**Background**

A university laboratory studies how children learn to control a prosthetic hand with muscle signals. Adult research hands are too large and heavy for this. The laboratory needs a child-sized right robotic hand on a bench stand, and wants first units with its researchers soon. It will build about five a year.

**Goals**

- Each finger and the thumb curls on its own. The thumb also swings across the palm and meets the index finger pad to pad.
- A whole-hand grasp carries 0.5 kg and holds it for five minutes at 23 °C.
- One straight finger bears 7.2 N pressed on it near its tip.
- Each movement takes under 1 s.
- The fingertips grip smooth objects.
- Researchers can adjust the drive of a digit without opening the hand, and replace a digit with small hand tools.

**Constraints**

- Hand: at most 175 mm from wrist to fingertip, palm 80 mm wide and 35 mm thick, 200 g.
- Hand, stand and connection board together: under 1 kg. The stand fits a bench area of 260 x 230 mm, with the connection board beside it, and does not tip with the load in the grasp.
- The hand comes off the stand as a complete working unit.
- Supply: a 7.4 V bench supply with its own latching stop switch. The hand draws up to 9 W in a grasp.
- Signals: two muscle signals of 0 to 5 V with a return, from an isolated IEC 60601-1 amplifier. No electrode connects to the hand.
- Supply and signals arrive on a solderless breadboard with 2.54 mm pitch.
- A jammed digit must not overheat, whatever the control program does.
- Use is indoors and dry.
- This is a middle-priced research tool. Quick repair matters more than the last saving.

# The design

**What the hand must hold**

I share the 0.5 kg among five digits, so each pad carries 0.1 kg, or 0.98 N. On a straight finger the pad lies 50.5 mm from the knuckle and 19.5 mm from the middle joint. That asks 49.5 and 19.1 N mm. With the finger's weight and return springs, the joints need about 60 and 22 N mm.

The 7.2 N load is a structural case. At 59 mm from the knuckle it gives 425 N mm, which mechanical stops must take.

**Six motors, all inside the hand**

Eleven joints could have eleven motors. At 8 g each, five more servos would add 40 g to a 177 g hand and break the 200 g limit. They would not fit the fingers either, since a servo case is 16.8 mm deep and a finger 14.4 mm across. Motors on the stand would save weight, but the hand could not leave as a working unit.

So five servos each curl one digit through a line, and a sixth swings the thumb. Four stand in the palm on their 23.5 x 8 mm ends, taking 188 mm² each. Laid flat they would take 395 mm². The deep cases set the palm's thickness: 28 mm over the covers, plus a 1.5 mm foam pad. The thumb's curl servo rides in the thumb base, so its line does not cross the swing joint.

**One line for two joints**

A line passed loosely across a hinge changes its lever as the joint bends. I give it a full turn round each pivot instead: on a 5 mm radius pulley at the knuckle, and on the 3 mm hinge sleeve at the outer joint, where the lever is 1.85 mm. The levers stand as 1 to 0.37, while a force on the straight finger's pad asks 1 to 0.39. A press on the pad therefore hardly folds the digit.

A full curl takes 1.57 x (5 + 1.85) = 10.8 mm of line. The servo turns 120°, so a 6 mm spool gives 12.6 mm. A 5 mm spool would give 10.5 mm and fall short.

| Joint, at 0.1 N m servo torque | Has, N mm | Needs, N mm |
|---|---|---|
| Finger knuckle (x 5/6 x 0.85) | 71 | about 60 |
| Finger middle joint | 26 | 22, rising to 25 when shut |

At stall the line carries 250/6 = 42 N. I use 0.7 mm braided polyethylene. Torsion springs open the joints, because a return line would need a second path through every hinge.

**Hinges, stops and fingertips**

Each digit hinge is a tongue between cheeks on an M2 screw, 0.25 mm clear of each cheek. A brass sleeve on the screw is the journal. The tongue's hole is drilled after printing.

Knuckle stops lie behind the pivot. Under 7.2 N they take 425/3.4 = 125 N on about 5.4 mm², or 23 MPa. The controller limits flexion.

The inner finger segment is split at 15.5 mm, so each half prints standing on a flat seam. Two dowels and glue join them. The fingertips are silicone moulded over a printed core and held under a printed nail.

**Swinging the thumb**

A servo directly on the swing axis would stick about 7 mm out of the 35 mm wrist, before counting its ears. I move it 12.6 mm inward and drive through a 14-tooth pinion and a sector of an 18-tooth gear. At 0.1 N m this gives 109 N mm. The thumb's payload asks 0.98 x 56 = 55 N mm.

Tooth force at stall is 250/5.6 = 45 N. On a 3 mm wide tooth of module 0.8 that is about 60 MPa, too much for printed ABS, so the sector is stainless steel. Two 1.5 mm pins carry 273/6.4 = 43 N each into the thumb base.

**Heat, supply and leads**

A grip is held by current, as there are no brakes. A stalled servo turns 7.4 x 0.45 = 3.3 W into heat. Each servo carries a bimetal cut-out in its supply core that opens at 72 °C. PLA softens below that, so the frame, covers, thumb base, spools and mount are ABS.

The breakout board has a 3 A fuse, above the 2.75 A drawn with every servo stalled. A bought controller and radio lie in the palm cover. Finger servo leads run behind the frame, away from the spools. The thumb lead is lashed to the base cap and crosses to the palm in a free loop. Five leads leave the wrist and end in three-pin plugs for the breadboard.

**A stand from stock profile**

The frame is 15 x 15 mm slotted aluminium: four 200 mm rails, two 150 mm posts and two 100 mm braces at 45°. The side rails run 55 mm ahead of the palm pad, so a held object centred within that distance stays over the footprint. Three M3 screws hold the hand to a printed mount.

A 7.2 N push on a finger 225 mm above the bench turns the stand backward with 1620 N mm. Its own 0.8 kg, centred 90 mm ahead of the back edge, resists with only about 700. The missing 920 N mm asks 5 N at the front ends of the side rails, 190 mm from that edge. Two 75 mm screw clamps go in the box with each stand, to grip those ends to the edge of the bench.

A digit whose cut-out opens drops its share of the load. A 54 x 14 mm notice on one side rail, beside the space under the grasp, says to keep hands out of it.

**Making five a year**

No part repays a hard mould. Most plastic parts are printed and their working holes drilled. Plates and the sector blank are laser-cut, the pulleys turned, the springs coiled, and the profile and sleeves sawn. Silicone tips need only a simple split mould. The breakout board is etched and soldered. Servos, horns, pinion, controller, radio, fasteners, bench clamps and the notice are bought. Their lead times must be asked before I can date the first units.

**Assembly and repair**

Digits are built first with their lines, pulleys and springs. The swing servo and thumb go into the frame, then the fingers, with middle and ring first. Finger servos enter from the back and spools from the front. Boards and covers follow, and four screws close the palm. A screw reached through each fingertip takes up to 3 mm of slack.

**Check against the brief**

| Target | Verdict |
|---|---|
| Separate curls, thumb swing | Met: six drives |
| Pad-to-pad pinch | Met on the layout, at 75° swing, 18° thumb and 66° index; grip force to be tested |
| 0.5 kg grasp | Not shown, and to be tested; even if the five digits share the load evenly, the shut middle joint has only 26 against 25 N mm. Each digit's real share must be worked out before release, and a stronger servo chosen if one carries more than 0.1 kg |
| Five-minute hold | To be tested; estimated 8 minutes before a cut-out opens |
| 7.2 N on one finger | To be tested; it pulls across the finger root's printed layers, where the stress has still to be calculated before release, and the stand must be clamped to the bench at its front, since this push 225 mm above the bench would tip it |
| Under 1 s | Met by calculation at 180°/s: 0.57 s to curl, 0.64 s to swing |
| Grip on smooth objects | To be tested |
| Adjust and replace | Met, but the little finger must come off before the ring finger, and both before the middle one, and a new finger line means opening the palm |
| Hand size | Met: 157 mm long, palm 70 mm wide and 29.5 mm thick |
| Mass | Met by estimate: hand 177 g, all 897 g without the bench clamps; that leaves 103 g for both, so the laboratory must say whether they count |
| Bench area, tipping | Met: 230 x 204 mm; load centre within 55 mm of the pad |
| Complete unit off the stand | Met: three screws and five plugs |
| 7.4 V, 9 W in a grasp | Voltage met; power to be tested, estimated at 1.2 A, 8.9 W; all servos stalled draw 20 W, so the control program, not in the model, must ease a stalled servo |
| Muscle signals, breadboard | Leads met: three for signals and two for supply, with no electrode wired to the hand. Signal level missed: 5 V is too much for the 3.3 V controller, so the breakout board needs a divider on each signal, which isn't in the model yet |
| No overheating | To be tested; a tripped digit lets go of its load, so each stand carries a notice to keep children's hands from under the grasp |
| Middle price | Not costed; parts and work for five units must be priced first |

Two further trade-offs remain. Joint angles are inferred from the servos, so line stretch goes unseen. The hand has no seals or touch sensors. The model leaves out the two bench clamps.

design.py (build123d, millimetres) builds the pieces and their assembly, and ends with product, the parts list, where each made piece names the folder of its shop programs. Its other words: bodies: what moves as one, the first standing still; joins: how the copies of a body hold; joints: a tree, each at 0 in the pose drawn; stops: copies that meet at the end of a range; couples: gears, screws, belts and cables; springs: their two ends; cables: drawn only; order: each copy with the way it comes from, and how far; show: about six seconds of the product at work; beside: lies by the product; yearly: how many are made in a year; spec: the ratings, loads, sizes and flows of such a product; drives: what moves each axis; tools: tool points with their payload; tolerances: datums, sizes and fits that matter, by piece. Part 1 of 3:

FILE: design.py
"""Child-sized prosthetic research hand: six servos, five tendons, eleven joints, on its bench stand."""
import functools
import math
from collections import namedtuple

from build123d import *


# ---------------------------------------------------------------- fits and fasteners
PLAY = 0.3  # between printed faces that pass each other
CHEEK_PLAY = 0.25
POCKET_PLAY = 0.2
LEAD_IN = 0.3
M2, M2_PITCH, M2_CLEAR, M2_ENGAGED = 2, 0.4, 2.2, 4
PILOT, FRAME_PILOT = 1.7, 1.5  # the screws form their own threads; the short holes drilled in the ABS frame bear a closer pilot
M2_HEAD, M2_HEAD_H, M2_SINK, FLANGE_D, FLANGE_H = 3.5, 1.3, 3.9, 5.4, 0.4
M3, M3_CLEAR, M3_HEAD, M3_HEAD_H = 3, 3.4, 5.7, 1.65  # ISO 7380
NUT_FLATS, NUT_H = 5.5, 2.4  # ISO 4032 M3
WASHER_D, WASHER_H = 5, 0.3  # ISO 7089 M2
INSERT_D, COVER_INSERT_D, INSERT_L, INSERT_GRIP = 4, 3, 4, 0.1  # M3 and M2, without the knurl that melts into the boss
DOWEL_D, DOWEL_HOLE, DOWEL_L, DOWEL_X = 1.5, 1.6, 6, 4.4
HUB_L, SHORT, MEDIUM, PIVOT_L, LONG, THUMB_END_L, THUMB_PIVOT_L = 4, 5, 10, 14, 16, 17, 20  # lengths of the M2 screws

# ---------------------------------------------------------------- digits
# A segment's origin is its own pivot: x along the pivot, z toward the tip, -y the gripping side.
Digit = namedtuple("Digit", "r gap inner outer tip heel shoulder seat nail_slope bend curl side")  # side: where the tendon runs along x
FINGER = Digit(r=7.2, gap=5, inner=31, outer=33.5, tip=17, heel=7, shoulder=7, seat=28, nail_slope=20, bend=90, curl=90, side=-1)
THUMB = Digit(r=8.75, gap=6.4, inner=21.7, outer=26, tip=15, heel=3.4, shoulder=5.3, seat=22.5, nail_slope=29, bend=90, curl=90, side=1)
SEAM_Z, SEAM_BREAK = 15.5, 0.2  # cross seam between the two sections of an inner finger segment
EAR_R, LIP_DROP, SPOT_FACE, STOP_Y = 3.4, 1.1, 0.2, 2.2
SLEEVE_D, SLEEVE_BORE, SLEEVE_PLAY, JOURNAL_D = 3, 2.1, 0.2, 3.1
TENDON_D, TENDON_HOLE, TENDON_SLIT = 0.7, 1.6, 1.2
# The tendon takes one full turn round a pulley in the knuckle and one round the outer joint's sleeve, so its levers hold at every angle.
# They stand as 0.37 to 1, like the levers of a force on the pad: a pinch presses without folding the digit.
KNUCKLE_ARM, MIDDLE_ARM = 5, (SLEEVE_D + TENDON_D) / 2  # a full curl takes 10.8 mm of the 12.6 that the servo's 120 degrees give
PULLEY_W, PULLEY_GROOVE, PULLEY_RIM, PULLEY_X, PULLEY_PLAY = 2.3, 1.5, 0.4, 2.25, 0.15
END_STRAND_X, MID_STRAND_X = (PULLEY_X + s * (PULLEY_GROOVE - TENDON_D) / 2 for s in (-1, 1))  # the tendon beyond its two turns, and between them
# In every hinge a wall parts the tendon from the spring.
PULLEY_SLOT, TENDON_LANE, PARTITION = PULLEY_W + 2 * PULLEY_PLAY, PULLEY_GROOVE + 2 * PULLEY_PLAY, 0.9
KEEPER_R = KNUCKLE_ARM + PULLEY_RIM + CHEEK_PLAY  # shell over, behind and under the pulley: a slack tendon cannot pass the gap
KEEPER_T, KEEPER_FRONT, KEEPER_LIP = 1, 6.1, 1.8  # its wall, and how far its side and its lower lip reach forward
HOOD_R, HOOD_Y = MIDDLE_ARM + TENDON_D / 2 + PLAY, 0.5  # the like over the turn in the outer joint, and where it ends
NAIL_Z = 13.5
TIP_ROWS = [  # height, half width, front, back of a fingertip; the thumb's is the same, wider and shorter
    (0, 7.2, -7.2, 7.2), (3, 7.2, -7.3, 7.1), (6, 7.1, -7.1, 7.1), (9, 6.7, -6.2, 7.1),
    (12, 5.9, -4.5, 7.1), (14.4, 4.9, -2.2, 7), (16, 3.6, 0.6, 6.7), (17, 1.9, 3.4, 5.9)]
CORE_ROWS = [(0, 6, -6, 6), (4, 6, -6, 6), (8, 5.7, -5.3, 5.9), (12, 4.6, -3.1, 5.8), (15, 2.9, -0.7, 5.1)]
# The knuckle's spring is stiffer by the ratio of the levers, and by a sixth more for weight and friction: both joints of a free digit bend alike.
Spring = namedtuple("Spring", "wire turns pitch lean")
KNUCKLE_SPRING, OUTER_SPRING = Spring(0.45, 6, 0.48, 9.5), Spring(0.35, 7, 0.38, 9.9)
SPRING_R, SPRING_FOOT, SPRING_ARM, SPRING_PRELOAD = 2, 9.4, 8.6, 45
SPRING_HALF, SPRING_ROOM = 1.8, 2.6  # half width and radius of the room for a coil
SPRING_X = SPRING_HALF + PARTITION + PULLEY_SLOT / 2 - PULLEY_X
ARM_WALL = 3.6  # the spring's moving leg bears here
SLOT_HALF, SLOT_FRONT, TENSION_Y, TENSION_WEB = 3.6, -0.8, 1.4, 3  # guide of the tendon anchor
ANCHOR_H, ANCHOR_CORE = 7.5, 2.1  # it sheathes the screw's tip over all 3 mm of adjustment
BOLLARD_R, BOLLARD_Z = 1.1, 3  # the tendon's loop hangs on a round lug beside the core

# ---------------------------------------------------------------- palm
# Hand coordinates: origin in the wrist, x toward the thumb, z toward the fingers, the palm faces -y.
HAND = Pos(10, -20, 74)
Finger = namedtuple("Finger", "name x z fan bent knuckle_head middle_head servo near_end side")
FINGERS = [  # side: where the tendon leaves its spool
    Finger("index", 17.2, 88.2, 2, 0, 1, -1, (9, 71.5), 1, 1),
    Finger("middle", 0.6, 92, -5, 0, -1, 1, (-4, 62), 1, -1),
    Finger("ring", -15.6, 84, -12, 3, -1, -1, (-5.5, 43), 1, -1),
    Finger("little", -31, 73.3, -20, 4, -1, -1, (-22.9, 52.5), -1, -1)]
FRAME_Y, COVER_Y, BACK_Y, PAD_T, WALL, EDGE_BREAK = 5, -13, 10, 1.5, 1.6, 1
DOME_Y, DOME_FOOT, DOME_TOP = 15, 0.5, 4
WRIST_Z, WRIST_HALF, NOTCH_LOW, NOTCH_HIGH = -1, 17.5, 20.8, 62.5
PALM = [  # x, z, corner radius
    (-WRIST_HALF, WRIST_Z, 0.7), (WRIST_HALF, WRIST_Z, 0.7), (WRIST_HALF, 14.2, 4), (26, 15.2, 1.3), (26, NOTCH_LOW, 1.3),
    (13, NOTCH_LOW, 1), (5.2, 31.5, 26), (5.2, NOTCH_HIGH, 11), (30, NOTCH_HIGH, 1.5), (30, 68, 6), (24.2, 75.5, 12),
    (24.2, 88, 0), (8.9, 89, 0), (-6.3, 91.5, 0), (-10, 91, 0), (-22.4, 82.6, 0), (-26.6, 81.4, 0), (-37.9, 70.8, 0),
    (-34.6, 61.5, 20), (-31.8, 35, 35), (-WRIST_HALF, 12.5, 22)]
DOME = [  # raised part of the back cover
    (-WRIST_HALF, WRIST_Z, 5.5), (WRIST_HALF, WRIST_Z, 5.5), (WRIST_HALF, 15, 6), (5.2, 31.5, 26), (5.2, NOTCH_HIGH, 11),
    (23, NOTCH_HIGH, 5.5), (23, 80, 6), (0, 87, 10), (-16, 78, 10), (-34.4, 64, 6), (-31.8, 35, 35), (-WRIST_HALF, 12.5, 22)]
DOME_CROWN = [(x, z - 1.5 * (z == WRIST_Z), r) for x, z, r in DOME]  # steeper at the wrist
PAD = [(-13.6, 1.4, 1), (15, 1.4, 1), (15, 10, 8), (17.6, 15, 0.5), (10, 22, 10), (2.8, 33, 26), (2.8, 66.6, 15), (27, 67.2, 0.5),
       (22, 73.7, 6), (21, 86, 0), (-10, 86, 0), (-32.5, 68, 0), (-28.2, 37, 35), (-14, 14.5, 20)]
SCALLOP_R, SCALLOP_RISE, SCALLOP_END, PAD_MARGIN, KNUCKLE_FLOOR = 7.9, 0.4, 4.6, 2.2, 10
LIP_Z, LIP_X, LEAD_GAP_Z = (24, 66), 12, 44  # the back cover's locating lip in the thumb notch
DECK_Z = 32  # lower edge of the servo deck
PILOT_LIP_Z, PILOT_LIP_T, PILOT_LIP_H = (24, 31), 1.2, 1.5  # the palm cover's locating lip
GUIDE_HALF, GUIDE_R = 2.6, 4  # half width and radius of the cheeks that steer a tendon into its finger
VENT_L, VENT_W, VENT_PITCH, VENT_OFFSET = 12, 2, 4, 10  # two slots behind each finger servo
PALM_HOLES, PALM_HOLE_D = [(21.2, 77.4), (-32.6, 62.3)], 2  # blind, at the pad's upper corners
COVER_SCREWS = [(-27, 35.5), (25.3, 66.6), (-6.5, 79), (-18.2, 19.5)]
BOSS_WEBS, MOUNT_WEBS = [[200], [0], [115], [212]], [[127], [75, 165], [180]]  # the ways from each boss to the wall
COVER_SEAT_Y, BOSS_D = LONG - M2_ENGAGED - FRAME_Y, 5.4
MOUNT_POINTS, MOUNT_BOSS_D = [(-15.5, 71), (1.5, 80.5), (-17.5, 31)], 9  # 2.5 of wall round each insert

# ---------------------------------------------------------------- drives
SERVO_L, SERVO_W, SERVO_H, SERVO_OFFSET = 23.5, 8, 16.8, 7  # 8 mm wing servo
EAR_SPAN, EAR_PITCH, EAR_W, EAR_T, EAR_DROP = 32, 28, 5, 1, 4
SERVO_NEAR, SERVO_FAR = SERVO_L / 2 - SERVO_OFFSET, -SERVO_L / 2 - SERVO_OFFSET
EAR_HOLES = [s * EAR_PITCH / 2 - SERVO_OFFSET for s in (-1, 1)]
SPLINE_D, SPLINE_ROOT, SPLINE_TEETH, SPLINE_H, OUTPUT_THREAD = 3.9, 3.4, 15, 3, 5  # 15-tooth servo spline
SPLINE_PLAY = 0.03
SERVO_Y, SERVO_STALL, SERVO_RATED, SERVO_SPEED = -4, 0.25, 0.1, 180  # N m at 7.4 V; degrees a second under load
SPOOL_R, SPOOL_RIM, SPOOL_LOW, GROOVE_Z, SPOOL_HIGH = 6, 6.8, 0.4, 1.9, 3.8
HORN_D, HORN_SPAN, HORN_ARM_W, HORN_ARM_T, HORN_PLAY = 5.6, 9.4, 3, 1.5, 0.1  # the servo's own cross horn, its arms trimmed
GUARD_R, GUARD_LEDGE, GUARD_T, GATE_W = SPOOL_RIM + PLAY, 0.05, 1.3, 4.2  # wall round a spool: the gap is too narrow for a slack tendon to get out
KNOT_R, KNOT_D, KNOT_WRAP = 3.8, 2, 60
LEAD_EXIT, CORE_D = (SERVO_NEAR, 0, -11.5), 0.7  # the lead leaves the end face nearest the output
CUTOUT, CUTOUT_TABS, CUTOUT_AT = (5.8, 3.75, 1.15), (9, 2.5, 0.1), (-0.5, -13)  # bimetal cut-out on each servo's broad side
MODULE, PINION_TEETH, SECTOR_TEETH, SECTOR_CUT, BACKLASH = 0.8, 14, 18, 6, 0.16
GEAR_Z, GEAR_W, MESH_ANGLE, SECTOR_HUB = 16.2, 3, 190, 6
HUB = [(-3.2, -5.9, 3), (2.6, -5.9, 2.4), (2.6, 4.3, 2.6), (-3.2, 4.3, 1.5)]  # the sector's hub and its spacer, about the swing axis
SPACER_T = 2  # steel, so that the pins meet plastic only in the full body of the thumb base
DRIVE_PINS = [(0, -3.6), (-0.9, 2.7)]  # about the swing axis; 43 N each at stall, on 5 mm of the thumb base
DRIVE_PIN_L, DRIVE_PIN_SUNK, DRIVE_PIN_GRIP = 10, 0.1, 0.02  # ISO 2338 dowels: pressed into the steel, free and glued in the plastic
GEAR_RATIO = SECTOR_TEETH / PINION_TEETH
CENTRES = MODULE * (PINION_TEETH + SECTOR_TEETH) / 2
GEAR_ROOM_X = 24.6

# ---------------------------------------------------------------- thumb base
SWING_X, SWING_RANGE = 20, 90
SWING_SLEEVE_L, SWING_BOSS_D, SWING_END_PLAY, WASHER_SUNK = 3, 6.6, 0.4, 0.2
THUMB_X, THUMB_Z, THUMB_RISE, THUMB_ROLL = 43.5, 50.5, 17, 58
BASE_LOW, BASE_HIGH, BASE_FACE, CAP_FACE = GEAR_Z + GEAR_W + SPACER_T, NOTCH_HIGH - SWING_END_PLAY - WASHER_H + WASHER_SUNK, 16.8, 14
WASHER_Z = BASE_HIGH - WASHER_SUNK
SWING_HEADS = (GEAR_Z - SWING_SLEEVE_L, WASHER_Z + WASHER_H + SWING_SLEEVE_L)
SWING_SEATS = (SWING_HEADS[0] + PLAY, SWING_HEADS[1] - SWING_END_PLAY)
BASE_ROWS = [  # x, z, tilt, up, down, front, back, fullness
    (BASE_FACE, 42, 0, 21, 23.1, 13.3, 14.5, 1), (24, 42, 0, 21.3, 22.6, 13.3, 14.5, 1), (31, 43.5, 0, 19.5, 19.5, 13, 14, 1),
    (37.5, 46.4, 5, 15.8, 14.8, 11.9, 12.3, 0.6), (43.4, 49.4, 11, 11.8, 11, 10.2, 10.4, 0.2)]
CAP_ROWS = [(CAP_FACE, 2), (BASE_FACE - 0.8, 0.5), (BASE_FACE, 0.5)]  # x, inset
THUMB_SEAT, THUMB_SOCKET = 9.8, 5.5
THUMB_SERVO_AT, THUMB_SERVO_TILT = (25.3, -5, 46), 12
THUMB_SIDE, THUMB_RUN = 1, 4  # side on which the tendon leaves the spool, and its straight run from there
THUMB_TURN, THUMB_BEND_R = (-3, -8.2), 5  # y and z from the knuckle where the tendon turns toward its pulley, and the radius of its bends
CAP_SCREWS = [(3.5, 57.5), (-7.6, 31)]  # y, z
PIN_HOLES = [(37.9, 43), (39.5, 41), (39.6, 38.8)]  # x, z
LEAD_SLOT = (30.5, 36.5, 36.3, 40)  # x and z of the slot for the thumb servo's lead; it passes the plug of 5.5 x 3.2
LEAD_SCOOP, LEAD_SCOOP_Y = [(30, 41.3, 0), (30, 38, 0), (32.5, 35.8, 2), (36.5, 35.8, 0.5), (36.5, 40, 0)], -10.2  # outline and floor of the recess at that slot's mouth
LEAD_CHANNEL, LEAD_CHANNEL_H = (-15.3, -9.7), 2.4  # from the servo's end face, round its corner and over the cut-out to the slot
BASE_SEAM_Z, BASE_SEAM = -9.8, 0.3  # fine seam round the base, below the knuckle
LASHING, LASHING_SPAN, LASHING_HOLE = (-7.5, 36.5), 3.8, 1.2  # y and z where that lead is lashed to the base cap
THUMB_LEAD_NOTCH, THUMB_LEAD_W = Pos(7.6, 8.2, 27.4) * Rot(0, -30, 0), 3  # its notch in the back cover

# ---------------------------------------------------------------- electronics
BOARD = [(-13, 1.5, 1), (13, 1.5, 1), (13, 16, 1), (2.5, 29.5, 3), (2.5, 38.5, 1), (-22.5, 38.5, 1), (-22.5, 26, 1), (-13, 26, 1)]
BOARD_T, PIN_ROOM, BOARD_HOLES = 1, 1.6, [(-9.8, 20.9), (-0.7, 35.3)]
SERVO_SOCKETS = {"index": (-1.8, 30), "middle": (-1.8, 25.5), "ring": (-8.8, 31), "little": (-8.8, 35.5), "thumb": (-1.8, 21), "swing": (-8.8, 26.5)}
RIBBON_SOCKET, SIGNAL_SOCKET, SUPPLY_SOCKET = (-3.15, 15.4), (-9.1, 4.6), (7.6, 10.4)
RIBBON_CORES, RIBBON_NOTCH_Z = 12, 11
SOCKET_PITCH, SUPPLY_PITCH, SOCKET_H = 1.25, 2.5, 4.2  # Molex PicoBlade, JST EH
CONTROLLER, CONTROLLER_AT = (18, 33), (-5.8, 18.5)  # Pro Mini outline
PORT, PORT_Z = (15.2, 5, 2.5), 2  # its six-way programming socket, open to the wrist
RADIO, RADIO_H, RADIO_AT = (27, 13), 2.2, (-11.5, 52.5)  # HC-05 outline; its chips lie between the spools' screws
MODULE_T, RIM_TOP, RIM_H = 0.8, 61, 1
COMB_W, LEAD_Y = 1.4, 8.2
WRIST_LEADS = [(-11.4, 1), (-8.6, 1), (-5.8, 1), (6.2, 1.4), (9, 1.4)]  # x and diameter: 26 AWG signals, 22 AWG supply

# ---------------------------------------------------------------- stand
BEAM, SLOT_W, SLOT_LIP, SLOT_ROOM, SLOT_DEPTH, BEAM_BORE = 15, 3.2, 1.1, 5.7, 3.7, 3  # 15 x 15 profile for ISO 4032 M3 nuts
HALF = BEAM / 2
RAIL_L, POST_L, BRACE_L = 200, 150, 100
RAIL_X, BACK_RAIL_Y, POST_X = -2, 103, 40
SIDE_X = [RAIL_X + s * (RAIL_L / 2 + HALF) for s in (-1, 1)]
PLATE_T, PLATE_R, BRACKET_T = 1.5, 0.5, 2.4
L_HOLES = [(0, 0), (BEAM, 0), (2 * BEAM, 0), (0, BEAM), (0, 2 * BEAM)]
T_HOLES = [(0, -BEAM), (0, 0), (0, BEAM), (BEAM, 0), (2 * BEAM, 0)]
GUSSET_Z, BRACE_Z, BRACE_HOLES, SHOE_HOLE = [63, 78, 93], 81.6, [6.5, 30.5], 92
GUSSET = [(-BRACKET_T, 55, 0), (48, 55, 1), (48, 67, 1), (BEAM, 100, 1), (-BRACKET_T, 100, 0)]  # y, z
SHOE = [(-14, 1, 1), (-HALF, 1, 0), (-HALF, BEAM, 0), (HALF, BEAM, 0), (HALF, 1, 0), (HALF + BRACKET_T, 1, 0),
        (HALF + BRACKET_T, 20, 1), (-6, 20, 1), (-14.5, 28.5, 1), (-27.5, 15, 1)]  # y, z about the back rail
MOUNT_Z, MOUNT_WEB_TOP, MOUNT_WEB_T, MOUNT_PAD, MOUNT_SCREW_Z = (99, 170), 159, 3, (-14, 17), [110, 150]
MOUNT_FLANGE = POST_X + 4.5  # its flanges lie on the posts' back faces, where a straight driver reaches
BREADBOARD, BREADBOARD_AT, STRIP_PITCH = (84, 82, 9), (42, 169), 2.54
NOTICE, NOTICE_Y = (14, 54, 0.5), -46  # on a side rail, between its T plate and the end that a bench clamp grips
HEADER_PINS, HEADER_PIN, HEADER_GRIP, HEADER_OUT, HEADER_TAIL = 3, 0.64, 0.04, 6, 3  # 2.54 mm pin header at the end of each wrist lead
HEADER_STRIPS = [-4.5, 0.5, -9.5, 10.5, 5.5]  # from the breadboard's middle


# ================================================================ places
def frame(origin, z_dir, x_dir=None):
    return Plane(origin, x_dir=x_dir, z_dir=z_dir).location


def spot(place, x=0, y=0, z=0):
    return (place * Pos(x, y, z)).position


def way(place, x=0, y=0, z=0):
    return spot(place, x, y, z) - place.position


def polar(r, angle):
    return r * math.cos(math.radians(angle)), r * math.sin(math.radians(angle))


def bent_path(radius, *points):
    """Straight runs in space, with an arc at each corner."""
    edges, last = [], points[0]
    for before, corner, after in zip(points, points[1:], points[2:]):
        a, b = (corner - before).normalized(), (after - corner).normalized()
        run = radius * math.tan(math.radians(a.get_angle(b) / 2))
        edges += [Edge.make_line(last, corner - a * run), Edge.make_tangent_arc(corner - a * run, a, corner + b * run)]
        last = corner + b * run
    return Wire([*edges, Edge.make_line(last, points[-1])])


def knuckle(f):
    return Pos(f.x, 0, f.z) * Rot(0, f.fan, 0)


def middle_joint(f):
    return knuckle(f) * Pos(0, 0, FINGER.inner) * Rot(f.bent, 0, 0)


def pivot(place, head, seat):
    return place * frame((head * seat, 0, 0), X * head)


def finger_servo(f):
    return frame((f.servo[0], SERVO_Y, f.servo[1]), (0, -1, 0), (f.near_end, 0, 0))


def take_off(servo, guide, side):
    """Angle on a spool at which its tendon leaves for the guide."""
    p = spot(servo.inverse(), *guide)
    return math.degrees(math.atan2(p.Y, p.X) - side * math.acos(SPOOL_R / math.hypot(p.X, p.Y)))


def spool_place(servo, guide, side):
    """The spool's x points at its knot, KNOT_WRAP further round than the take-off."""
    return servo * Rot(0, 0, take_off(servo, guide, side) - side * KNOT_WRAP)


def palm_guide(f):
    return spot(knuckle(f), FINGER.side * END_STRAND_X, -KNUCKLE_ARM, -(KNUCKLE_FLOOR + FINGER.heel) / 2)


def finger_tendon(f):
    """From the spool, round a cheek of the guide, to the knuckle's pulley."""
    start = spot(finger_servo(f), *polar(SPOOL_R, take_off(finger_servo(f), palm_guide(f), f.side)), GROOVE_Z)
    return bent_path(GUIDE_R + TENDON_D / 2, start, palm_guide(f), spot(knuckle(f), FINGER.side * END_STRAND_X, -KNUCKLE_ARM))


def tendon_way(f):
    """On the spool where a finger's tendon leaves it; z points at the guide."""
    start = finger_tendon(f) @ 0
    run = palm_guide(f) - start
    return Pos(start.X, 0, start.Z) * Rot(0, math.degrees(math.atan2(run.X, run.Z)), 0), math.hypot(run.X, run.Z)


THUMB_KNUCKLE = Pos(THUMB_X, 0, THUMB_Z) * Rot(0, 90 - THUMB_RISE, 0) * Rot(0, 0, -THUMB_ROLL)
THUMB_END = THUMB_KNUCKLE * Pos(0, 0, THUMB.inner)
THUMB_SERVO = frame(THUMB_SERVO_AT, (0, -1, 0), (0, 0, 1)) * Rot(0, 0, -THUMB_SERVO_TILT)
THUMB_GUIDE = spot(THUMB_KNUCKLE, THUMB.side * END_STRAND_X, *THUMB_TURN)
THUMB_MOUTH = spot(THUMB_SERVO * Rot(0, 0, take_off(THUMB_SERVO, THUMB_GUIDE, THUMB_SIDE)), SPOOL_R, THUMB_SIDE * THUMB_RUN, GROOVE_Z)
THUMB_LANDING = math.degrees(math.atan2(THUMB_TURN[1], THUMB_TURN[0]) - math.acos(KNUCKLE_ARM / math.hypot(*THUMB_TURN))) % 360  # on the knuckle's pulley
THUMB_TENDON = bent_path(
    THUMB_BEND_R, spot(THUMB_SERVO, *polar(SPOOL_R, take_off(THUMB_SERVO, THUMB_GUIDE, THUMB_SIDE)), GROOVE_Z), THUMB_MOUTH, THUMB_GUIDE,
    spot(THUMB_KNUCKLE, THUMB.side * END_STRAND_X, *polar(KNUCKLE_ARM, THUMB_LANDING)))
SWING_SERVO = Pos(SWING_X, 0, GEAR_Z - SPOOL_LOW) * Pos(*polar(CENTRES, MESH_ANGLE))
PINION = SWING_SERVO * Rot(0, 0, MESH_ANGLE - 180)
SECTOR = Pos(SWING_X, 0, GEAR_Z) * Rot(0, 0, MESH_ANGLE - 180 / SECTOR_TEETH)
BOARD_PLACE = frame((0, FRAME_Y, 0), (0, 1, 0), (-1, 0, 0))
BRACE = frame((0, BEAM + polar(HALF, 45)[0], BRACE_Z), (0, 1, -1), (1, 0, 0))

# ================================================================ features
CUT, KEEP = Mode.SUBTRACT, Mode.INTERSECT
X, Y, Z = Vector(1, 0, 0), Vector(0, 1, 0), Vector(0, 0, 1)
ON_BASE = (Align.CENTER, Align.CENTER, Align.MIN)
Hole = namedtuple("Hole", "at along d depth sink", defaults=[0])


def outline(corners, inset=0):
    """Face from anticlockwise corners (u, v, radius), with its edges moved inward by inset."""
    points, ends = [Vector(c[0], c[1]) for c in corners], []
    for k, (_, _, radius) in enumerate(corners):
        a, b = (points[k] - points[k - 1]).normalized(), (points[(k + 1) % len(points)] - points[k]).normalized()
        turn = math.atan2(a.cross(b).Z, a.dot(b))
        inward = Z.cross(a + b).normalized()
        corner = points[k] + inward * (inset / math.cos(turn / 2))
        r = max(radius - inset * math.copysign(1, turn), 0.3) if radius else 0
        run, sag = r * math.tan(abs(turn) / 2), math.copysign(r / math.cos(turn / 2) - r, turn)
        ends.append((corner - a * run, corner + inward * sag, corner + b * run))
    edges = []
    for k, (start, middle, end) in enumerate(ends):
        edges.append(Edge.make_line(ends[k - 1][2], start))
        if corners[k][2]:
            edges.append(Edge.make_three_point_arc(start, middle, end))
    return Face(Wire(edges))


def at_y(y):
    return Plane.XZ.offset(-y)


def slab(sketch, y0, y1, mode=Mode.ADD):
    """Extrudes a sketch in x and z from y0 to y1."""
    extrude(at_y(y0) * sketch, y1 - y0, dir=Y, mode=mode)


def across(sketch, x0, x1, mode=Mode.ADD, place=Location()):
    """Extrudes a sketch in y and z from x0 to x1."""
    extrude(place * (Plane.YZ.offset(x0) * sketch), x1 - x0, dir=way(place, x=1), mode=mode)


def block(xs, ys, zs, mode=Mode.ADD):
    with Locations((sum(xs) / 2, sum(ys) / 2, sum(zs) / 2)):
        Box(*(abs(b - a) for a, b in (xs, ys, zs)), mode=mode)


def rod(at, along, d, length, mode=Mode.ADD):
    with Locations(frame(at, along)):
        Cylinder(d / 2, length, align=ON_BASE, mode=mode)


def drill(holes):
    """Holes with their countersinks and drill points."""
    mouth = lambda h: [(h.d / 2 + h.sink, 0, 0), (h.d / 2, 0, h.sink)] if h.sink else [(h.d / 2, 0, 0)]
    sections = [Wire.make_polygon([(0, 0, 0), *mouth(h), (h.d / 2, 0, h.depth), *((r, 0, h.depth + 0.27 * h.d) for r in (h.d / 20, 0))]) for h in holes]
    add([frame(h.at, h.along) * Solid.revolve(Face(s), 360, Axis.Z) for h, s in zip(holes, sections)], mode=CUT)


def u_shape(r, height, centre=0):
    """Half round below its centre, straight sides up to height."""
    with BuildSketch() as s:
        with BuildLine():
            ThreePointArc((-r, centre), (0, centre - r), (r, centre))
            Polyline((r, centre), (r, height), (-r, height), (-r, centre))
        make_face()
    return s.sketch


def lug_relief(d):
    """What a knuckle's lugs lack: all above the stop face, and the corner that the shoulder sweeps. The stop lies well behind the pivot, so the shoulder lifts straight off it."""
    reach, clear = 3 * d.r, d.shoulder - PLAY
    with BuildSketch() as s:
        Polygon((-reach, 0), (0, 0), (0, clear), (STOP_Y, clear), (STOP_Y + PLAY, d.shoulder), (reach, d.shoulder), (reach, reach), (-reach, reach), align=None)
        Circle(d.shoulder - PLAY, mode=CUT)
    return s.sketch


def spline_star(play=0):
    with BuildSketch() as s:
        Polygon(*(polar((SPLINE_ROOT if k % 2 else SPLINE_D) / 2 + play, k * 180 / SPLINE_TEETH) for k in range(2 * SPLINE_TEETH)), align=None)
    return s.sketch


def gear(teeth, count):
    """20 degree involute teeth from +x on; fewer than a full ring make a sector."""
    pitch_r, step = MODULE * teeth / 2, 360 / teeth
    base_r, root_r, tip_r = pitch_r * math.cos(math.radians(20)), pitch_r - 1.25 * MODULE, pitch_r + MODULE

    def half_tooth(r):
        involute = lambda radius: math.tan(math.acos(base_r / radius)) - math.acos(base_r / radius)
        return math.degrees((math.pi * MODULE - BACKLASH) / 4 / pitch_r + involute(pitch_r) - involute(max(r, base_r)))

    radii = [base_r + (tip_r - base_r) * k / 4 for k in range(5)]
    with BuildSketch() as s:
        with BuildLine():
            for k in range(count):
                middle = k * step
                for side in (-1, 1):
                    flank = [polar(r, middle + side * half_tooth(r)) for r in radii]
                    Spline(*flank)
                    Polyline(flank[0], polar(root_r, middle + side * half_tooth(root_r)), polar(root_r, middle + side * step / 2))
                Line(*(polar(tip_r, middle + side * half_tooth(tip_r)) for side in (-1, 1)))
            if count < teeth:
                Polyline(polar(root_r, -step / 2), (0, 0), polar(root_r, (count - 0.5) * step))
        make_face()
    return s.sketch


# ================================================================ digits
def cheek_r(d):
    return math.sqrt(d.r ** 2 - d.gap ** 2) - CHEEK_PLAY


def journal(d, z):
    return Hole((d.gap - CHEEK_PLAY, 0, z), -X, JOURNAL_D, 2 * d.gap, LEAD_IN)


def dowel_holes(along):
    return [Hole((x, 0, SEAM_Z), along, DOWEL_HOLE, DOWEL_L / 2 + 0.5) for x in (-DOWEL_X, DOWEL_X)]


def pivot_pilot(seat, place=Location(), head=1, d=PILOT):
    return Hole(spot(place, head * seat), way(place, -head), d, 2 * seat + 1)


ROOT_HOLES = [journal(FINGER, 0), *dowel_holes(-Z)]
SHANK_HOLES = [journal(FINGER, FINGER.inner), *dowel_holes(Z)]
THUMB_INNER_HOLES = [journal(THUMB, 0), journal(THUMB, THUMB.inner)]
FINGER_OUTER_HOLES = [pivot_pilot(FINGER.r - SPOT_FACE)]
THUMB_OUTER_HOLES = [pivot_pilot(THUMB.r - SPOT_FACE)]
ANCHOR_HOLES = [Hole((0, 0, ANCHOR_H), -Z, PILOT, ANCHOR_H + 1)]


def foot_pocket(d, spring, mouth, play=PLAY):
    """Pocket below a pivot for the fixed leg of its spring, with a funnel at its mouth."""
    wall = SPRING_R + spring.wire / 2
    front, floor, middle = wall - 1.2, -SPRING_FOOT - 1, -d.side * SPRING_X
    pocket = outline([(front, floor, 0), (wall, floor, 0), (wall, 0, 0), (front - 0.8, 0, 0), (front - 0.8, mouth, 0), (front, mouth - 1.2, 0)])
    return extrude(Plane.YZ.offset(middle) * pocket, SPRING_HALF + play, both=True, mode=Mode.PRIVATE)


def tendon_span(d, width):
    return [d.side * PULLEY_X + s * width / 2 for s in (-1, 1)]


def spring_span(d):
    return [-d.side * SPRING_X + s * SPRING_HALF for s in (-1, 1)]


def tongue_blank(section, half):
    """A tongue with a lead-in on both faces."""
    with BuildPart(mode=Mode.PRIVATE) as part:
        across(section, -half, half)
        chamfer(part.faces().filter_by(Plane.YZ).edges().filter_by(Axis.Y, reverse=True), LEAD_IN)
    return part.part


@functools.cache
def inner_segment(d):
    tongue, recess, bay, slot = d.gap - CHEEK_PLAY, cheek_r(d) + 0.4, spring_span(d), tendon_span(d, PULLEY_SLOT)
    with BuildPart() as part:
        add(tongue_blank(u_shape(d.heel, d.shoulder), tongue))
        Cone(d.r + KEEPER_T, d.r, 2 * d.shoulder, mode=KEEP)
        if d.heel < KEEPER_R:  # the thumb's tongue is smaller than the shell round its pulley
            across(Face(Wire.make_circle(KEEPER_R + KEEPER_T)), *tendon_span(d, PULLEY_SLOT + 2 * PARTITION))
        block(bay, (-d.r - 1, ARM_WALL), (-d.r, d.r), CUT)
        block((min(bay + slot), max(bay + slot)), (-d.r - 1, -KEEPER_FRONT), (-d.r, d.r), CUT)
        rod((0, 0, d.shoulder), Z, 2 * d.r, d.inner - d.shoulder)
        across(Rot(0, 0, 90) * u_shape(KEEPER_R, d.r + 1), *slot, CUT)  # the pulley slides in from the front, its turn of tendon on it
        block(slot, (-d.r, -KEEPER_LIP), (-d.r, 0), CUT)
        with BuildSketch(mode=Mode.PRIVATE) as flats:  # for the cheeks of the outer segment
            with Locations((0, d.inner)):
                Circle(recess)
                Rectangle(d.r, 2 * recess, align=(Align.MAX, Align.CENTER))
        across(flats.sketch, tongue, d.r + 1, CUT)
        across(flats.sketch, -d.r - 1, -tongue, CUT)
        lip = outline([(-EAR_R, d.inner, 0), (-d.r - 0.5, d.inner + 1, 0), (-d.r - 0.5, d.inner - LIP_DROP, 0)])
        across(lip, -d.r, d.r, CUT)
        add(tongue_blank(Pos(0, d.inner, 0) * Rot(0, 0, 180) * u_shape(EAR_R, LIP_DROP), tongue))
        block((bay[1] - SPRING_HALF, bay[1]), (ARM_WALL - 2, ARM_WALL), (SPRING_ROOM, SPRING_ARM + 0.5), CUT)
        lane = tendon_span(d, TENDON_LANE)
        with Locations((0, 0, d.inner)):
            block(bay, (-SPRING_ROOM, SPRING_ROOM), (-SPRING_ROOM, 0), CUT)
            block(bay, (-d.r, d.r), (0, d.r), CUT)
            block(lane, (-d.r, HOOD_Y), (0, d.r), CUT)
        add(Pos(0, 0, d.inner) * foot_pocket(d, OUTER_SPRING, -SPRING_ROOM, play=0), mode=CUT)
        # The sleeve runs through both walls of the tendon's lane, so the turn on it cannot come off.
        rod((lane[0], 0, d.inner), X, 2 * HOOD_R, TENDON_LANE, CUT)
        slit = outline([(0, 0, 0), (-d.r, 0, 0), (-d.r, -LIP_DROP, 0), (0, -HOOD_R - PLAY, 0)])  # the tendon lies here when the outer joint is shut
        across(Pos(0, d.inner) * slit, *lane, CUT)
        rod((d.side * (MID_STRAND_X - 0.1), -KNUCKLE_ARM, 0), (0, KNUCKLE_ARM - MIDDLE_ARM, d.inner), TENDON_HOLE, d.inner - LIP_DROP, CUT)
    return part.part


def finger_section(keep, holes):
    with BuildPart() as part:
        add(inner_segment(FINGER))
        split(bisect_by=Plane.XY.offset(SEAM_Z), keep=keep)
        seam = part.faces().filter_by(Plane.XY).filter_by_position(Axis.Z, SEAM_Z - 0.1, SEAM_Z + 0.1)[0]
        chamfer(seam.outer_wire().edges(), SEAM_BREAK)
        drill(holes)
    return part.part


def make_finger_root():
    return finger_section(Keep.BOTTOM, ROOT_HOLES)


def make_finger_shank():
    return finger_section(Keep.TOP, SHANK_HOLES)


def make_thumb_inner():
    with BuildPart() as part:
        add(inner_segment(THUMB))
        drill(THUMB_INNER_HOLES)
    return part.part


def tip_height(d, height):
    return d.outer - d.tip * (1 - height / FINGER.tip)


def tip_loft(d, rows):
    k = d.r / FINGER.r
    with BuildPart() as part:
        for height, half, front, back in rows:
            with BuildSketch(Plane.XY.offset(tip_height(d, height))):
                with Locations((0, k * (front + back) / 2)):
                    Ellipse(k * max(half, (back - front) / 2), k * (back - front) / 2)
        loft()
    return part.part


def nail_plane(d):
    return Plane(Pos(0, 0, tip_height(d, NAIL_Z)) * Rot(-d.nail_slope, 0, 0))


@functools.cache
def tip_core(d):
    """The printed end of a digit: the core that carries the silicone, and the nail that keeps it on."""
    with BuildPart() as nail:
        add(tip_loft(d, TIP_ROWS))
        split(bisect_by=nail_plane(d), keep=Keep.TOP)
    with BuildPart() as part:
        add(tip_loft(d, CORE_ROWS))
        split(bisect_by=nail_plane(d), keep=Keep.BOTTOM)
        add(nail.part)
    return part.part


def anchor_section(play=0):
    return outline([(-SLOT_HALF, SLOT_FRONT, 0.8), (SLOT_HALF, SLOT_FRONT, 0.8), (SLOT_HALF, ARM_WALL, 0.8), (-SLOT_HALF, ARM_WALL, 0.8)], play)


def outer_segment(d, holes):
    with BuildPart() as part:
        rod((-d.r - 1, 0, 0), X, 2 * cheek_r(d), 2 * d.r + 2)
        block((-d.r - 1, d.r + 1), (-d.r - 1, d.r + 1), (0, d.outer - d.tip))
        Cylinder(d.r, 2 * d.outer, mode=KEEP)
        add(tip_core(d))
        with BuildSketch(mode=Mode.PRIVATE) as window:  # takes the inner segment when the joint is shut
            Circle(d.r + PLAY)
            Rectangle(2 * d.gap, 4 * d.r, mode=KEEP)
        slab(window.sketch, -d.r - 1, PLAY, CUT)
        block((-d.gap, d.gap), (-d.r - 1, d.r + 1), (-d.r, 0), CUT)
        rod((-d.gap, 0, 0), X, 2 * (EAR_R + PLAY), 2 * d.gap, CUT)
        extrude(anchor_section(), d.seat - TENSION_WEB, dir=Z, mode=CUT)
        rod((0, TENSION_Y, 0), Z, M2_CLEAR + 0.2, d.outer, CUT)
        rod((0, TENSION_Y, d.seat), Z, M2_SINK, d.tip, CUT)
        for side in (-1, 1):
            rod((side * (d.r - SPOT_FACE), 0, 0), X * side, M2_SINK, 1, CUT)
        drill(holes)
    return part.part


def make_finger_outer():
    return outer_segment(FINGER, FINGER_OUTER_HOLES)


def make_thumb_outer():
    return outer_segment(THUMB, THUMB_OUTER_HOLES)


def tip_cap(d):
    with BuildPart() as part:
        add(tip_loft(d, TIP_ROWS))
        split(bisect_by=nail_plane(d), keep=Keep.BOTTOM)
        add(tip_loft(d, CORE_ROWS), mode=CUT)
    return part.part


def make_finger_cap():
    return tip_cap(FINGER)


def make_thumb_cap():
    return tip_cap(THUMB)


def make_tendon_anchor():
    """The tendon's end loop hangs on either lug, 1.1 from the thread; the guide's walls keep it there."""
    end, roof = SLOT_HALF - POCKET_PLAY, BOLLARD_Z + BOLLARD_R + 1
    with BuildPart() as part:
        extrude(Pos(0, -TENSION_Y) * anchor_section(POCKET_PLAY), ANCHOR_H, dir=Z)
        chamfer(part.edges().group_by(Axis.Z)[-1], LEAD_IN)
        with BuildSketch(Plane.XZ):
            Polygon((ANCHOR_CORE, 0), (SLOT_HALF, 0), (SLOT_HALF, roof + SLOT_HALF - ANCHOR_CORE), (ANCHOR_CORE, roof), align=None)
            mirror(about=Plane.YZ)
        extrude(amount=SLOT_HALF, both=True, mode=CUT)
        across(Pos(0, BOLLARD_Z) * Rot(0, 0, 180) * u_shape(BOLLARD_R, BOLLARD_Z), -end, end)
        drill(ANCHOR_HOLES)
    return part.part


def sleeve_length(d):
    return 2 * (d.gap - SLEEVE_PLAY)


def sleeve(length):
    with BuildPart() as part:
        with BuildSketch(Plane.YZ):
            Circle(SLEEVE_D / 2)
            Circle(SLEEVE_BORE / 2, mode=CUT)
        extrude(amount=length / 2, both=True)
    return part.part


def make_finger_sleeve():
    return sleeve(sleeve_length(FINGER))


def make_thumb_sleeve():
    return sleeve(sleeve_length(THUMB))


def make_swing_sleeve():
    return sleeve(SWING_SLEEVE_L)


def make_knuckle_pulley():
    rim, floor, bore, half, groove = KNUCKLE_ARM + PULLEY_RIM, KNUCKLE_ARM - TENDON_D / 2, JOURNAL_D / 2, PULLEY_W / 2, PULLEY_GROOVE / 2
    with BuildPart() as part:
        with BuildSketch(Plane.XZ):
            Polygon((bore, 0), (floor, 0), (floor, groove), (rim, groove), (rim, half), (bore + LEAD_IN, half), (bore, half - LEAD_IN), align=None)
            mirror(about=Plane.XZ)
        revolve(axis=Axis.Z)
    return part.part


def spring_wind(s):
    return 360 * s.turns - s.lean


def coil_point(s, angle):
    return Vector(s.pitch * (angle - spring_wind(s) / 2) / 360, *polar(SPRING_R, angle))


def arm_way(s):
    return Vector(0, *polar(1, 90 - s.lean))


def spring_tips(s):
    return coil_point(s, 0) - Z * SPRING_FOOT, coil_point(s, spring_wind(s)) + arm_way(s) * SPRING_ARM


def hinge_spring(s):
    """Closing the joint winds it tighter."""
    steps, runs, wind = 10 * s.turns, (0.05, 0.15, 0.4, 0.7, 1), spring_wind(s)
    foot = [coil_point(s, 0) - Z * SPRING_FOOT * k for k in reversed(runs)]
    arm = [coil_point(s, wind) + arm_way(s) * SPRING_ARM * k for k in runs]
    path = Spline(*foot, *(coil_point(s, wind * k / steps) for k in range(steps + 1)), *arm, tangents=(Z, arm_way(s))).edge()
    with BuildPart() as part:
        with BuildSketch(Plane(foot[0])):
            Circle(s.wire / 2)
        sweep(path=Wire([path.trim(0, 0.5), path.trim(0.5, 1)]))
    return part.part


def make_knuckle_spring():
    """4 N mm open, 12 N mm and 1340 MPa shut."""
    return hinge_spring(KNUCKLE_SPRING)


def make_torsion_spring():
    """In the outer joints: 1.3 N mm open, 3.8 N mm and 900 MPa shut."""
    return hinge_spring(OUTER_SPRING)


# ================================================================ thumb base
def base_section(x, z, tilt, up, down, front, back, fullness):
    """An oval across the base, fuller where the servo's corners lie."""
    extra = {(True, True): 0.3, (False, True): 0.4, (False, False): 0, (True, False): 1.4}
    points = []
    for k in range(24):
        c, s = polar(1, 15 * k)
        power = 2 + fullness * extra[c > 0, s > 0]
        r = (abs(c) ** power + abs(s) ** power) ** (-1 / power)
        points.append(spot(Pos(x, 0, z) * Rot(0, -tilt, 0), 0, r * c * (back if c > 0 else front), r * s * (up if s > 0 else down)))
    halves = (points[6:19], points[18:] + points[:7])
    ends = [[Y * (h[1] - h[0]).Y, Y * (h[-1] - h[-2]).Y] for h in halves]
    return Face(Wire([Edge.make_spline(h, e, parameters=list(range(13)), scale=False) for h, e in zip(halves, ends)]))


CAP_SEAT = BASE_FACE + M2_ENGAGED - SHORT
BASE_HOLES = [pivot_pilot(THUMB_SEAT, THUMB_KNUCKLE)._replace(depth=THUMB_PIVOT_L + 1),
              Hole((SWING_X, 0, WASHER_Z), -Z, PILOT, 7.5), Hole((SWING_X, 0, BASE_LOW), Z, PILOT, 7.5),
              *(Hole((SWING_X + x, y, BASE_LOW), Z, DOWEL_HOLE, DRIVE_PIN_L - GEAR_W - SPACER_T + PLAY) for x, y in DRIVE_PINS),
              *(Hole((BASE_FACE, y, z), X, PILOT, SHORT) for y, z in CAP_SCREWS)]
SECTOR_TURN = Rot(0, 0, 180 / SECTOR_TEETH - MESH_ANGLE)  # from the hand's axes to the sector's


def hub_holes(thickness, turn=Location()):
    """For the pivot screw, then for the two drive pins."""
    return [Hole(spot(turn, *at, thickness), -Z, d, thickness + 1) for at, d in (((0, 0), M2_CLEAR), *((pin, DOWEL_D - DRIVE_PIN_GRIP) for pin in DRIVE_PINS))]


SECTOR_HOLES, SPACER_HOLES = hub_holes(GEAR_W, SECTOR_TURN), hub_holes(SPACER_T)


def servo_pocket():
    half = SERVO_W / 2 + POCKET_PLAY
    block((SERVO_FAR - POCKET_PLAY, SERVO_NEAR + POCKET_PLAY), (-half, half), (-SERVO_H - POCKET_PLAY, POCKET_PLAY), CUT)

def make_thumb_base():
    d, neck = THUMB, spot(THUMB_KNUCKLE, z=THUMB.shoulder + 0.5)
    with BuildPart() as part:
        loft([base_section(*row) for row in (*BASE_ROWS, (neck.X, neck.Z, THUMB_RISE, *[d.r + 0.1] * 4, 0))])
        block((0, 2 * THUMB_X), (-20, 20), (BASE_LOW, BASE_HIGH), KEEP)
        seam = Plane(THUMB_KNUCKLE).offset(BASE_SEAM_Z)
        girth = seam.to_local_coords(section(section_by=seam, mode=Mode.PRIVATE).face()).outer_wire()
        with BuildSketch(seam):
            Circle(THUMB_X)
            add(Face(girth.offset_2d(-BASE_SEAM)), mode=CUT)
        extrude(amount=-BASE_SEAM, mode=CUT)
        # fork of the knuckle, and the hollow that the thumb folds into
        across(lug_relief(d), -2 * d.r, 2 * d.r, CUT, THUMB_KNUCKLE)
        lug = d.shoulder - PLAY
        across(outline([(-lug, 0, 0), (-20, 0, 0), (-20, -THUMB_SOCKET + 1.5, 0), (-lug, -THUMB_SOCKET - 0.7, 1)]), -2 * d.r, 2 * d.r, CUT, THUMB_KNUCKLE)
        socket = outline([(d.heel + PLAY, d.r, 0), (-d.r, d.r, 0), (-d.r, -THUMB_SOCKET, 0), (d.heel + PLAY, -THUMB_SOCKET, 2)])
        across(socket, -d.gap, d.gap, CUT, THUMB_KNUCKLE)
        with Locations(THUMB_KNUCKLE * Rot(d.bend, 0, 0)):
            rod((0, 0, lug + 0.05), Z, 2 * (d.r + PLAY), 20, CUT)
        with Locations(THUMB_KNUCKLE):
            rod((THUMB_SEAT, 0, 0), X, M2_SINK, 5, CUT)
        add(THUMB_KNUCKLE * foot_pocket(d, KNUCKLE_SPRING, -THUMB_SOCKET), mode=CUT)
        across(u_shape(KEEPER_R + KEEPER_T + PLAY, d.r), *tendon_span(d, PULLEY_SLOT + 2 * (PARTITION + PLAY)), CUT, THUMB_KNUCKLE)
        # servo and spool slide in from the palm end; the case seats on the floor and the end wall that its tendon draws it to
        half, far, near = SERVO_W / 2, SERVO_FAR - POCKET_PLAY, SERVO_NEAR + POCKET_PLAY
        with BuildSketch(Plane(THUMB_SERVO).offset(POCKET_PLAY)):
            Polygon((far, -half), (SERVO_NEAR, -half), (SERVO_NEAR, 0), (near, half), (near, 2 * SERVO_W), (far, 2 * SERVO_W), align=None)
        extrude(amount=-SERVO_H - 2 * POCKET_PLAY, mode=CUT)
        with Locations(THUMB_SERVO):
            end, floor = SERVO_NEAR + POCKET_PLAY + LEAD_CHANNEL_H, -SERVO_W / 2 - POCKET_PLAY - LEAD_CHANNEL_H
            block((SERVO_FAR / 2 + 1, end), (floor, 2 * SERVO_W), LEAD_CHANNEL, CUT)  # open to the mouth, so the lead slides in with its servo
        for r, top in ((SPOOL_RIM, SPOOL_HIGH), (FLANGE_D / 2, SPOOL_HIGH + M2_HEAD_H)):
            extrude(THUMB_SERVO * u_shape(r + PLAY, 16), top + 0.4, dir=-Y, mode=CUT)
        with BuildSketch(Plane(THUMB_TENDON @ 0, z_dir=THUMB_TENDON % 0)):
            Circle(TENDON_HOLE / 2)
        sweep(path=THUMB_TENDON, mode=CUT)
        x0, x1, z0, z1 = LEAD_SLOT
        block((x0, x1), (-20, 6), (z0, z1), CUT)
        block((x0 - 3, x0), (-3, 6), (z0, z1), CUT)
        slab(outline(LEAD_SCOOP), -20, LEAD_SCOOP_Y, CUT)
        for x, z in PIN_HOLES:
            rod((x, -7.5, z), -Y, 1, 6, CUT)
        rod((SWING_X, 0, WASHER_Z), Z, WASHER_D + POCKET_PLAY, WASHER_H, CUT)  # seat for the thrust washer
        drill(BASE_HOLES)
    return part.part


def sector_blank():
    """The hub, and a fan as wide as the teeth."""
    step, r = 360 / SECTOR_TEETH, MODULE * (SECTOR_TEETH + 2) / 2
    start, end = -step / 2, (SECTOR_CUT - 0.5) * step
    with BuildSketch() as s:
        with BuildLine():
            CenterArc((0, 0), r, start, end - start)
            Polyline(polar(r, end), (0, 0), polar(r, start))
        make_face()
        add(SECTOR_TURN * outline(HUB))
    return s.sketch


def make_base_cap():
    """Shuts the servo into the thumb base and closes the wall round its spool; it carries no torque"""
    _, z, tilt, *radii, fullness = BASE_ROWS[0]
    with BuildPart() as part:
        with Locations(THUMB_SERVO):  # a spigot that fills the pockets' mouths and keeps the servo home
            block((SERVO_FAR, SERVO_NEAR), (SERVO_W / 2 + 0.05, 16), (-SERVO_H, 0))
            block((-SPOOL_RIM, SPOOL_RIM), (SERVO_W / 2 + 0.05, 16), (POCKET_PLAY, SPOOL_HIGH))
            block((-SPOOL_RIM, SERVO_NEAR), (SERVO_W / 2 + 0.05, 16), (0, POCKET_PLAY))
            rod((0, 0, 0), Z, 2 * GUARD_R, SPOOL_HIGH, CUT)
        block((BASE_FACE, THUMB_X), (-20, 20), (BASE_LOW, BASE_HIGH), KEEP)
        loft([base_section(x, z, tilt, *(r - inset for r in radii), fullness) for x, inset in CAP_ROWS], ruled=True)
        block((0, THUMB_X), (-20, 20), (BASE_LOW, BASE_HIGH - 1), KEEP)
        with Locations((BASE_FACE, *LASHING)):
            for s in (-1, 1):
                rod((0, 0, s * LASHING_SPAN / 2), -X, LASHING_HOLE, 5, CUT)
            block((-1, 0), (-0.8, 0.8), (-LASHING_SPAN / 2 - 0.8, LASHING_SPAN / 2 + 0.8), CUT)
        for y, z in CAP_SCREWS:
            rod((BASE_FACE, y, z), -X, M2_CLEAR + 0.2, 5, CUT)
            rod((CAP_SEAT, y, z), -X, M2_SINK, 5, CUT)
    return part.part


def make_sector():
    with BuildPart() as part:
        with BuildSketch():
            add(gear(SECTOR_TEETH, SECTOR_CUT))
            add(SECTOR_TURN * outline(HUB))
        extrude(amount=GEAR_W)
        drill(SECTOR_HOLES)
    return part.part


def spacer_blank():
    return extrude(outline(HUB), SPACER_T, dir=Z, mode=Mode.PRIVATE)


def make_sector_spacer():
    with BuildPart() as part:
        add(spacer_blank())
        drill(SPACER_HOLES)
    return part.part


# ================================================================ drives
def servo_case(ears):
    """Origin where the output leaves the case, the longer end toward -x. Its inside is solid"""
    with BuildPart() as part:
        with BuildSketch(Plane((-SERVO_OFFSET, 0, -SERVO_H))):
            RectangleRounded(SERVO_L, SERVO_W, 0.8)
        extrude(amount=SERVO_H)
        if ears:
            with BuildSketch(Plane((-SERVO_OFFSET, 0, -EAR_DROP - EAR_T))):
                RectangleRounded(EAR_SPAN, EAR_W, 1.5)
                with GridLocations(EAR_PITCH, 0, 2, 1):
                    Circle(M2_CLEAR / 2, mode=CUT)
            extrude(amount=EAR_T)
        rod((0, 0, 0), -Z, SPLINE_ROOT, SPLINE_H, CUT)
    return part.part


def make_servo_case():
    return servo_case(ears=True)


def make_thumb_servo_case():
    return servo_case(ears=False)


def make_thermal_cutout():
    """Origin on the face that is bonded to the servo; a solder tab at each end."""
    with BuildPart() as part:
        Box(*CUTOUT, align=ON_BASE)
        with Locations((0, 0, CUTOUT[2] / 2)):
            Box(*CUTOUT_TABS)
    return part.part


def make_servo_output():
    with BuildPart() as part:
        extrude(Pos(0, 0, SPOOL_LOW) * spline_star(), SPLINE_H - SPOOL_LOW, dir=Z)
        rod((0, 0, SPOOL_LOW), -Z, SPLINE_D + 1.6, SPOOL_LOW - 0.1)
        Cylinder(SPLINE_ROOT / 2 - 0.03, 2 * SPLINE_H)
        rod((0, 0, SPLINE_H), -Z, M2, OUTPUT_THREAD, CUT)
    return part.part


def horn_body(play=0):
    """One arm is cut off, where the spool's knot lies."""
    with BuildPart(mode=Mode.PRIVATE) as part:
        rod((0, 0, SPOOL_LOW), Z, HORN_D + 2 * play, SPOOL_HIGH - SPOOL_LOW)
        with BuildSketch(Plane.XY.offset(SPOOL_HIGH)):
            SlotOverall(HORN_SPAN + 2 * play, HORN_ARM_W + 2 * play, rotation=90)
            with Locations((-HORN_SPAN / 4, 0)):
                SlotOverall(HORN_SPAN / 2 + 2 * play, HORN_ARM_W + 2 * play)
        extrude(amount=-HORN_ARM_T)
    return part.part


def make_servo_horn():
    with BuildPart() as part:
        add(horn_body())
        chamfer(part.edges().group_by(Axis.Z)[0], LEAD_IN)
        extrude(spline_star(SPLINE_PLAY), SPLINE_H, dir=Z, mode=CUT)
        rod((0, 0, 0), Z, M2_CLEAR, SPOOL_HIGH, CUT)
    return part.part


def make_spool():
    """Captive under the horn, whose three arms drive it: 7 MPa at stall."""
    floor = SPOOL_R - TENDON_D / 2
    with BuildPart() as part:
        with BuildSketch(Plane.XZ):
            Polygon((0, SPOOL_LOW), (SPOOL_RIM, SPOOL_LOW), (SPOOL_RIM, GROOVE_Z - 0.9), (floor, GROOVE_Z - 0.35), (floor, GROOVE_Z + 0.35),
                    (SPOOL_RIM, GROOVE_Z + 1.1), (SPOOL_RIM, SPOOL_HIGH), (0, SPOOL_HIGH), align=None)
        revolve(axis=Axis.Z)
        add(horn_body(HORN_PLAY), mode=CUT)
        extrude(Pos(KNOT_R, 0, GROOVE_Z - 0.5) * Rot(0, 0, 90) * u_shape(KNOT_D / 2, KNOT_R), SPOOL_HIGH, dir=Z, mode=CUT)  # pocket for the knot, and the slit that leads to it
        block((KNOT_R, SPOOL_RIM + 1), (-0.5, 0.5), (GROOVE_Z - 0.5, SPOOL_HIGH), CUT)
    return part.part


def make_pinion():
    with BuildPart() as part:
        extrude(Pos(0, 0, SPOOL_LOW) * gear(PINION_TEETH, PINION_TEETH), GEAR_W, dir=Z)
        extrude(spline_star(SPLINE_PLAY), SPOOL_LOW + GEAR_W, dir=Z, mode=CUT)
        with Locations((0, 0, SPOOL_LOW)):  # lead-in
            Cone(SPLINE_D / 2 + 0.2, SPLINE_ROOT / 2 - 0.05, 0.5, align=ON_BASE, mode=CUT)
    return part.part


# ================================================================ palm
FLOOR_Y, GUARD_Y = SERVO_Y + EAR_DROP + EAR_T, SERVO_Y - SPOOL_HIGH
SPOOL_WAIST = (Vector(FINGERS[0].servo) + FINGERS[1].servo) / 2
FRAME_HOLES = [
    *(pivot_pilot(FINGER.r, knuckle(f), f.knuckle_head, FRAME_PILOT) for f in FINGERS),
    *(Hole(spot(SWING_SERVO, x, 0, -EAR_DROP), Z, FRAME_PILOT, 5) for x in EAR_HOLES),
    Hole((SWING_X, 0, SWING_SEATS[0]), Z, JOURNAL_D, SWING_SLEEVE_L, LEAD_IN), Hole((SWING_X, 0, SWING_SEATS[1]), -Z, JOURNAL_D, SWING_SLEEVE_L, LEAD_IN)]
INSERT_HOLES = [Hole((x, DOME_Y, z), -Y, INSERT_D - INSERT_GRIP, INSERT_L + 1) for x, z in MOUNT_POINTS]
COVER_INSERT_HOLES = [Hole((x, -FRAME_Y, z), -Y, COVER_INSERT_D - INSERT_GRIP, INSERT_L + 1) for x, z in COVER_SCREWS]


def bosses(points, webs, d):
    """Screw bosses that run on into the nearest wall."""
    return [Location(p, angle - 90) * u_shape(d / 2, 2 * d) for p, angles in zip(points, webs) for angle in angles]


def palm_room():
    """The inside of the palm, short of the four knuckle blocks."""
    with BuildSketch() as s:
        add(outline(PALM, WALL))
        with Locations(*(Location((f.x, f.z), -f.fan) for f in FINGERS)):
            Rectangle(2 * FINGER.r + 5, 2 * KNUCKLE_FLOOR, mode=CUT)
        add(bosses(COVER_SCREWS, BOSS_WEBS, BOSS_D), mode=CUT)
        with Locations((SWING_X + 2, NOTCH_HIGH)):  # solid over the thumb's upper pivot
            Rectangle(12, 18, align=Align.MIN, mode=CUT)
    room = s.sketch.faces().sort_by(SortBy.AREA)[-1]
    return Face(room.outer_wire().offset_2d(-WALL / 2).offset_2d(WALL / 2))  # with rounded corners


def notch_band(outer, inner, z0, z1, x1):
    """A strip of the wall round the thumb notch."""
    with BuildSketch() as s:
        add(outline(PALM, outer))
        add(outline(PALM, inner), mode=CUT)
        Polygon((0, z0), (x1, z0), (x1, z1 - 5), (x1 - 2.5, z1), (0, z1), align=None, mode=KEEP)
    return s.sketch


def palm_points(points):
    return Locations(*((x, 0, z) for x, z in points))


def spool_rooms(r, y0, y1):
    with palm_points(f.servo for f in FINGERS):
        rod((0, y0, 0), Y, 2 * r, y1 - y0, CUT)


def guard_gates():
    """Gaps in the spools' walls, where each tendon leaves."""
    with BuildSketch() as s:
        for f in FINGERS:
            gate = spot(tendon_way(f)[0], z=math.sqrt((GUARD_R + PLAY) ** 2 - SPOOL_R ** 2))
            with Locations((gate.X, gate.Z)):
                Rectangle(2 * GUARD_T, GATE_W, rotation=math.degrees(math.atan2(gate.Z - f.servo[1], gate.X - f.servo[0])))
    return s.sketch


def spool_guards():
    with BuildSketch() as s:
        with Locations(*(f.servo for f in FINGERS)):
            Circle(GUARD_R + GUARD_T)
        fillet(s.vertices().sort_by_distance(SPOOL_WAIST)[:2], GUARD_T)  # where two walls run into each other
        with Locations(*(f.servo for f in FINGERS)):
            Circle(GUARD_R + GUARD_LEDGE, mode=CUT)
        add(guard_gates(), mode=CUT)
    return Sketch([Face(wall.outer_wire().offset_2d(-LEAD_IN).offset_2d(LEAD_IN)) for wall in s.faces()])  # with rounded ends


def guide_blocks(play, mode):
    """The tendon guides stand proud of the frame, and locate the palm cover."""
    x = FINGER.side * END_STRAND_X
    with Locations(*map(knuckle, FINGERS)):
        block((x - GUIDE_HALF - play, x + GUIDE_HALF + play), (-FRAME_Y - WALL - play, -FRAME_Y), (-KNUCKLE_FLOOR - play, -FINGER.heel + (2 if play else -PLAY)), mode)


def guide_throat():
    """The way between a guide's two round cheeks."""
    throat, flare = -FINGER.heel - 2 * PLAY, TENDON_HOLE
    with BuildSketch() as s:
        with Locations((FINGER.side * END_STRAND_X, throat)):
            Rectangle(2 * flare, 2 * (KNUCKLE_FLOOR + throat + flare))
            with GridLocations(2 * GUIDE_R + TENDON_SLIT, 0, 2, 1):
                Circle(GUIDE_R, mode=CUT)
    return s.sketch


def vent_places():
    return [Pos(spot(finger_servo(f), -VENT_OFFSET).X, DOME_Y, f.servo[1]) for f in FINGERS]


def knuckle_socket():
    r = FINGER.heel + PLAY
    return outline([(-r, -r, 0), (r, -r, r), (r, 2 * r, 0), (-r, 2 * r, 0)])


def sector_room():
    reach = MODULE * (SECTOR_TEETH + 2) / 2 + 2 * PLAY
    block((0, GEAR_ROOM_X), (-reach, reach), (GEAR_Z - PLAY, GEAR_Z + GEAR_W + PLAY), CUT)
    block((LIP_X, GEAR_ROOM_X), (-SECTOR_HUB - 0.4, SECTOR_HUB + 0.4), (GEAR_Z, NOTCH_LOW + 2), CUT)
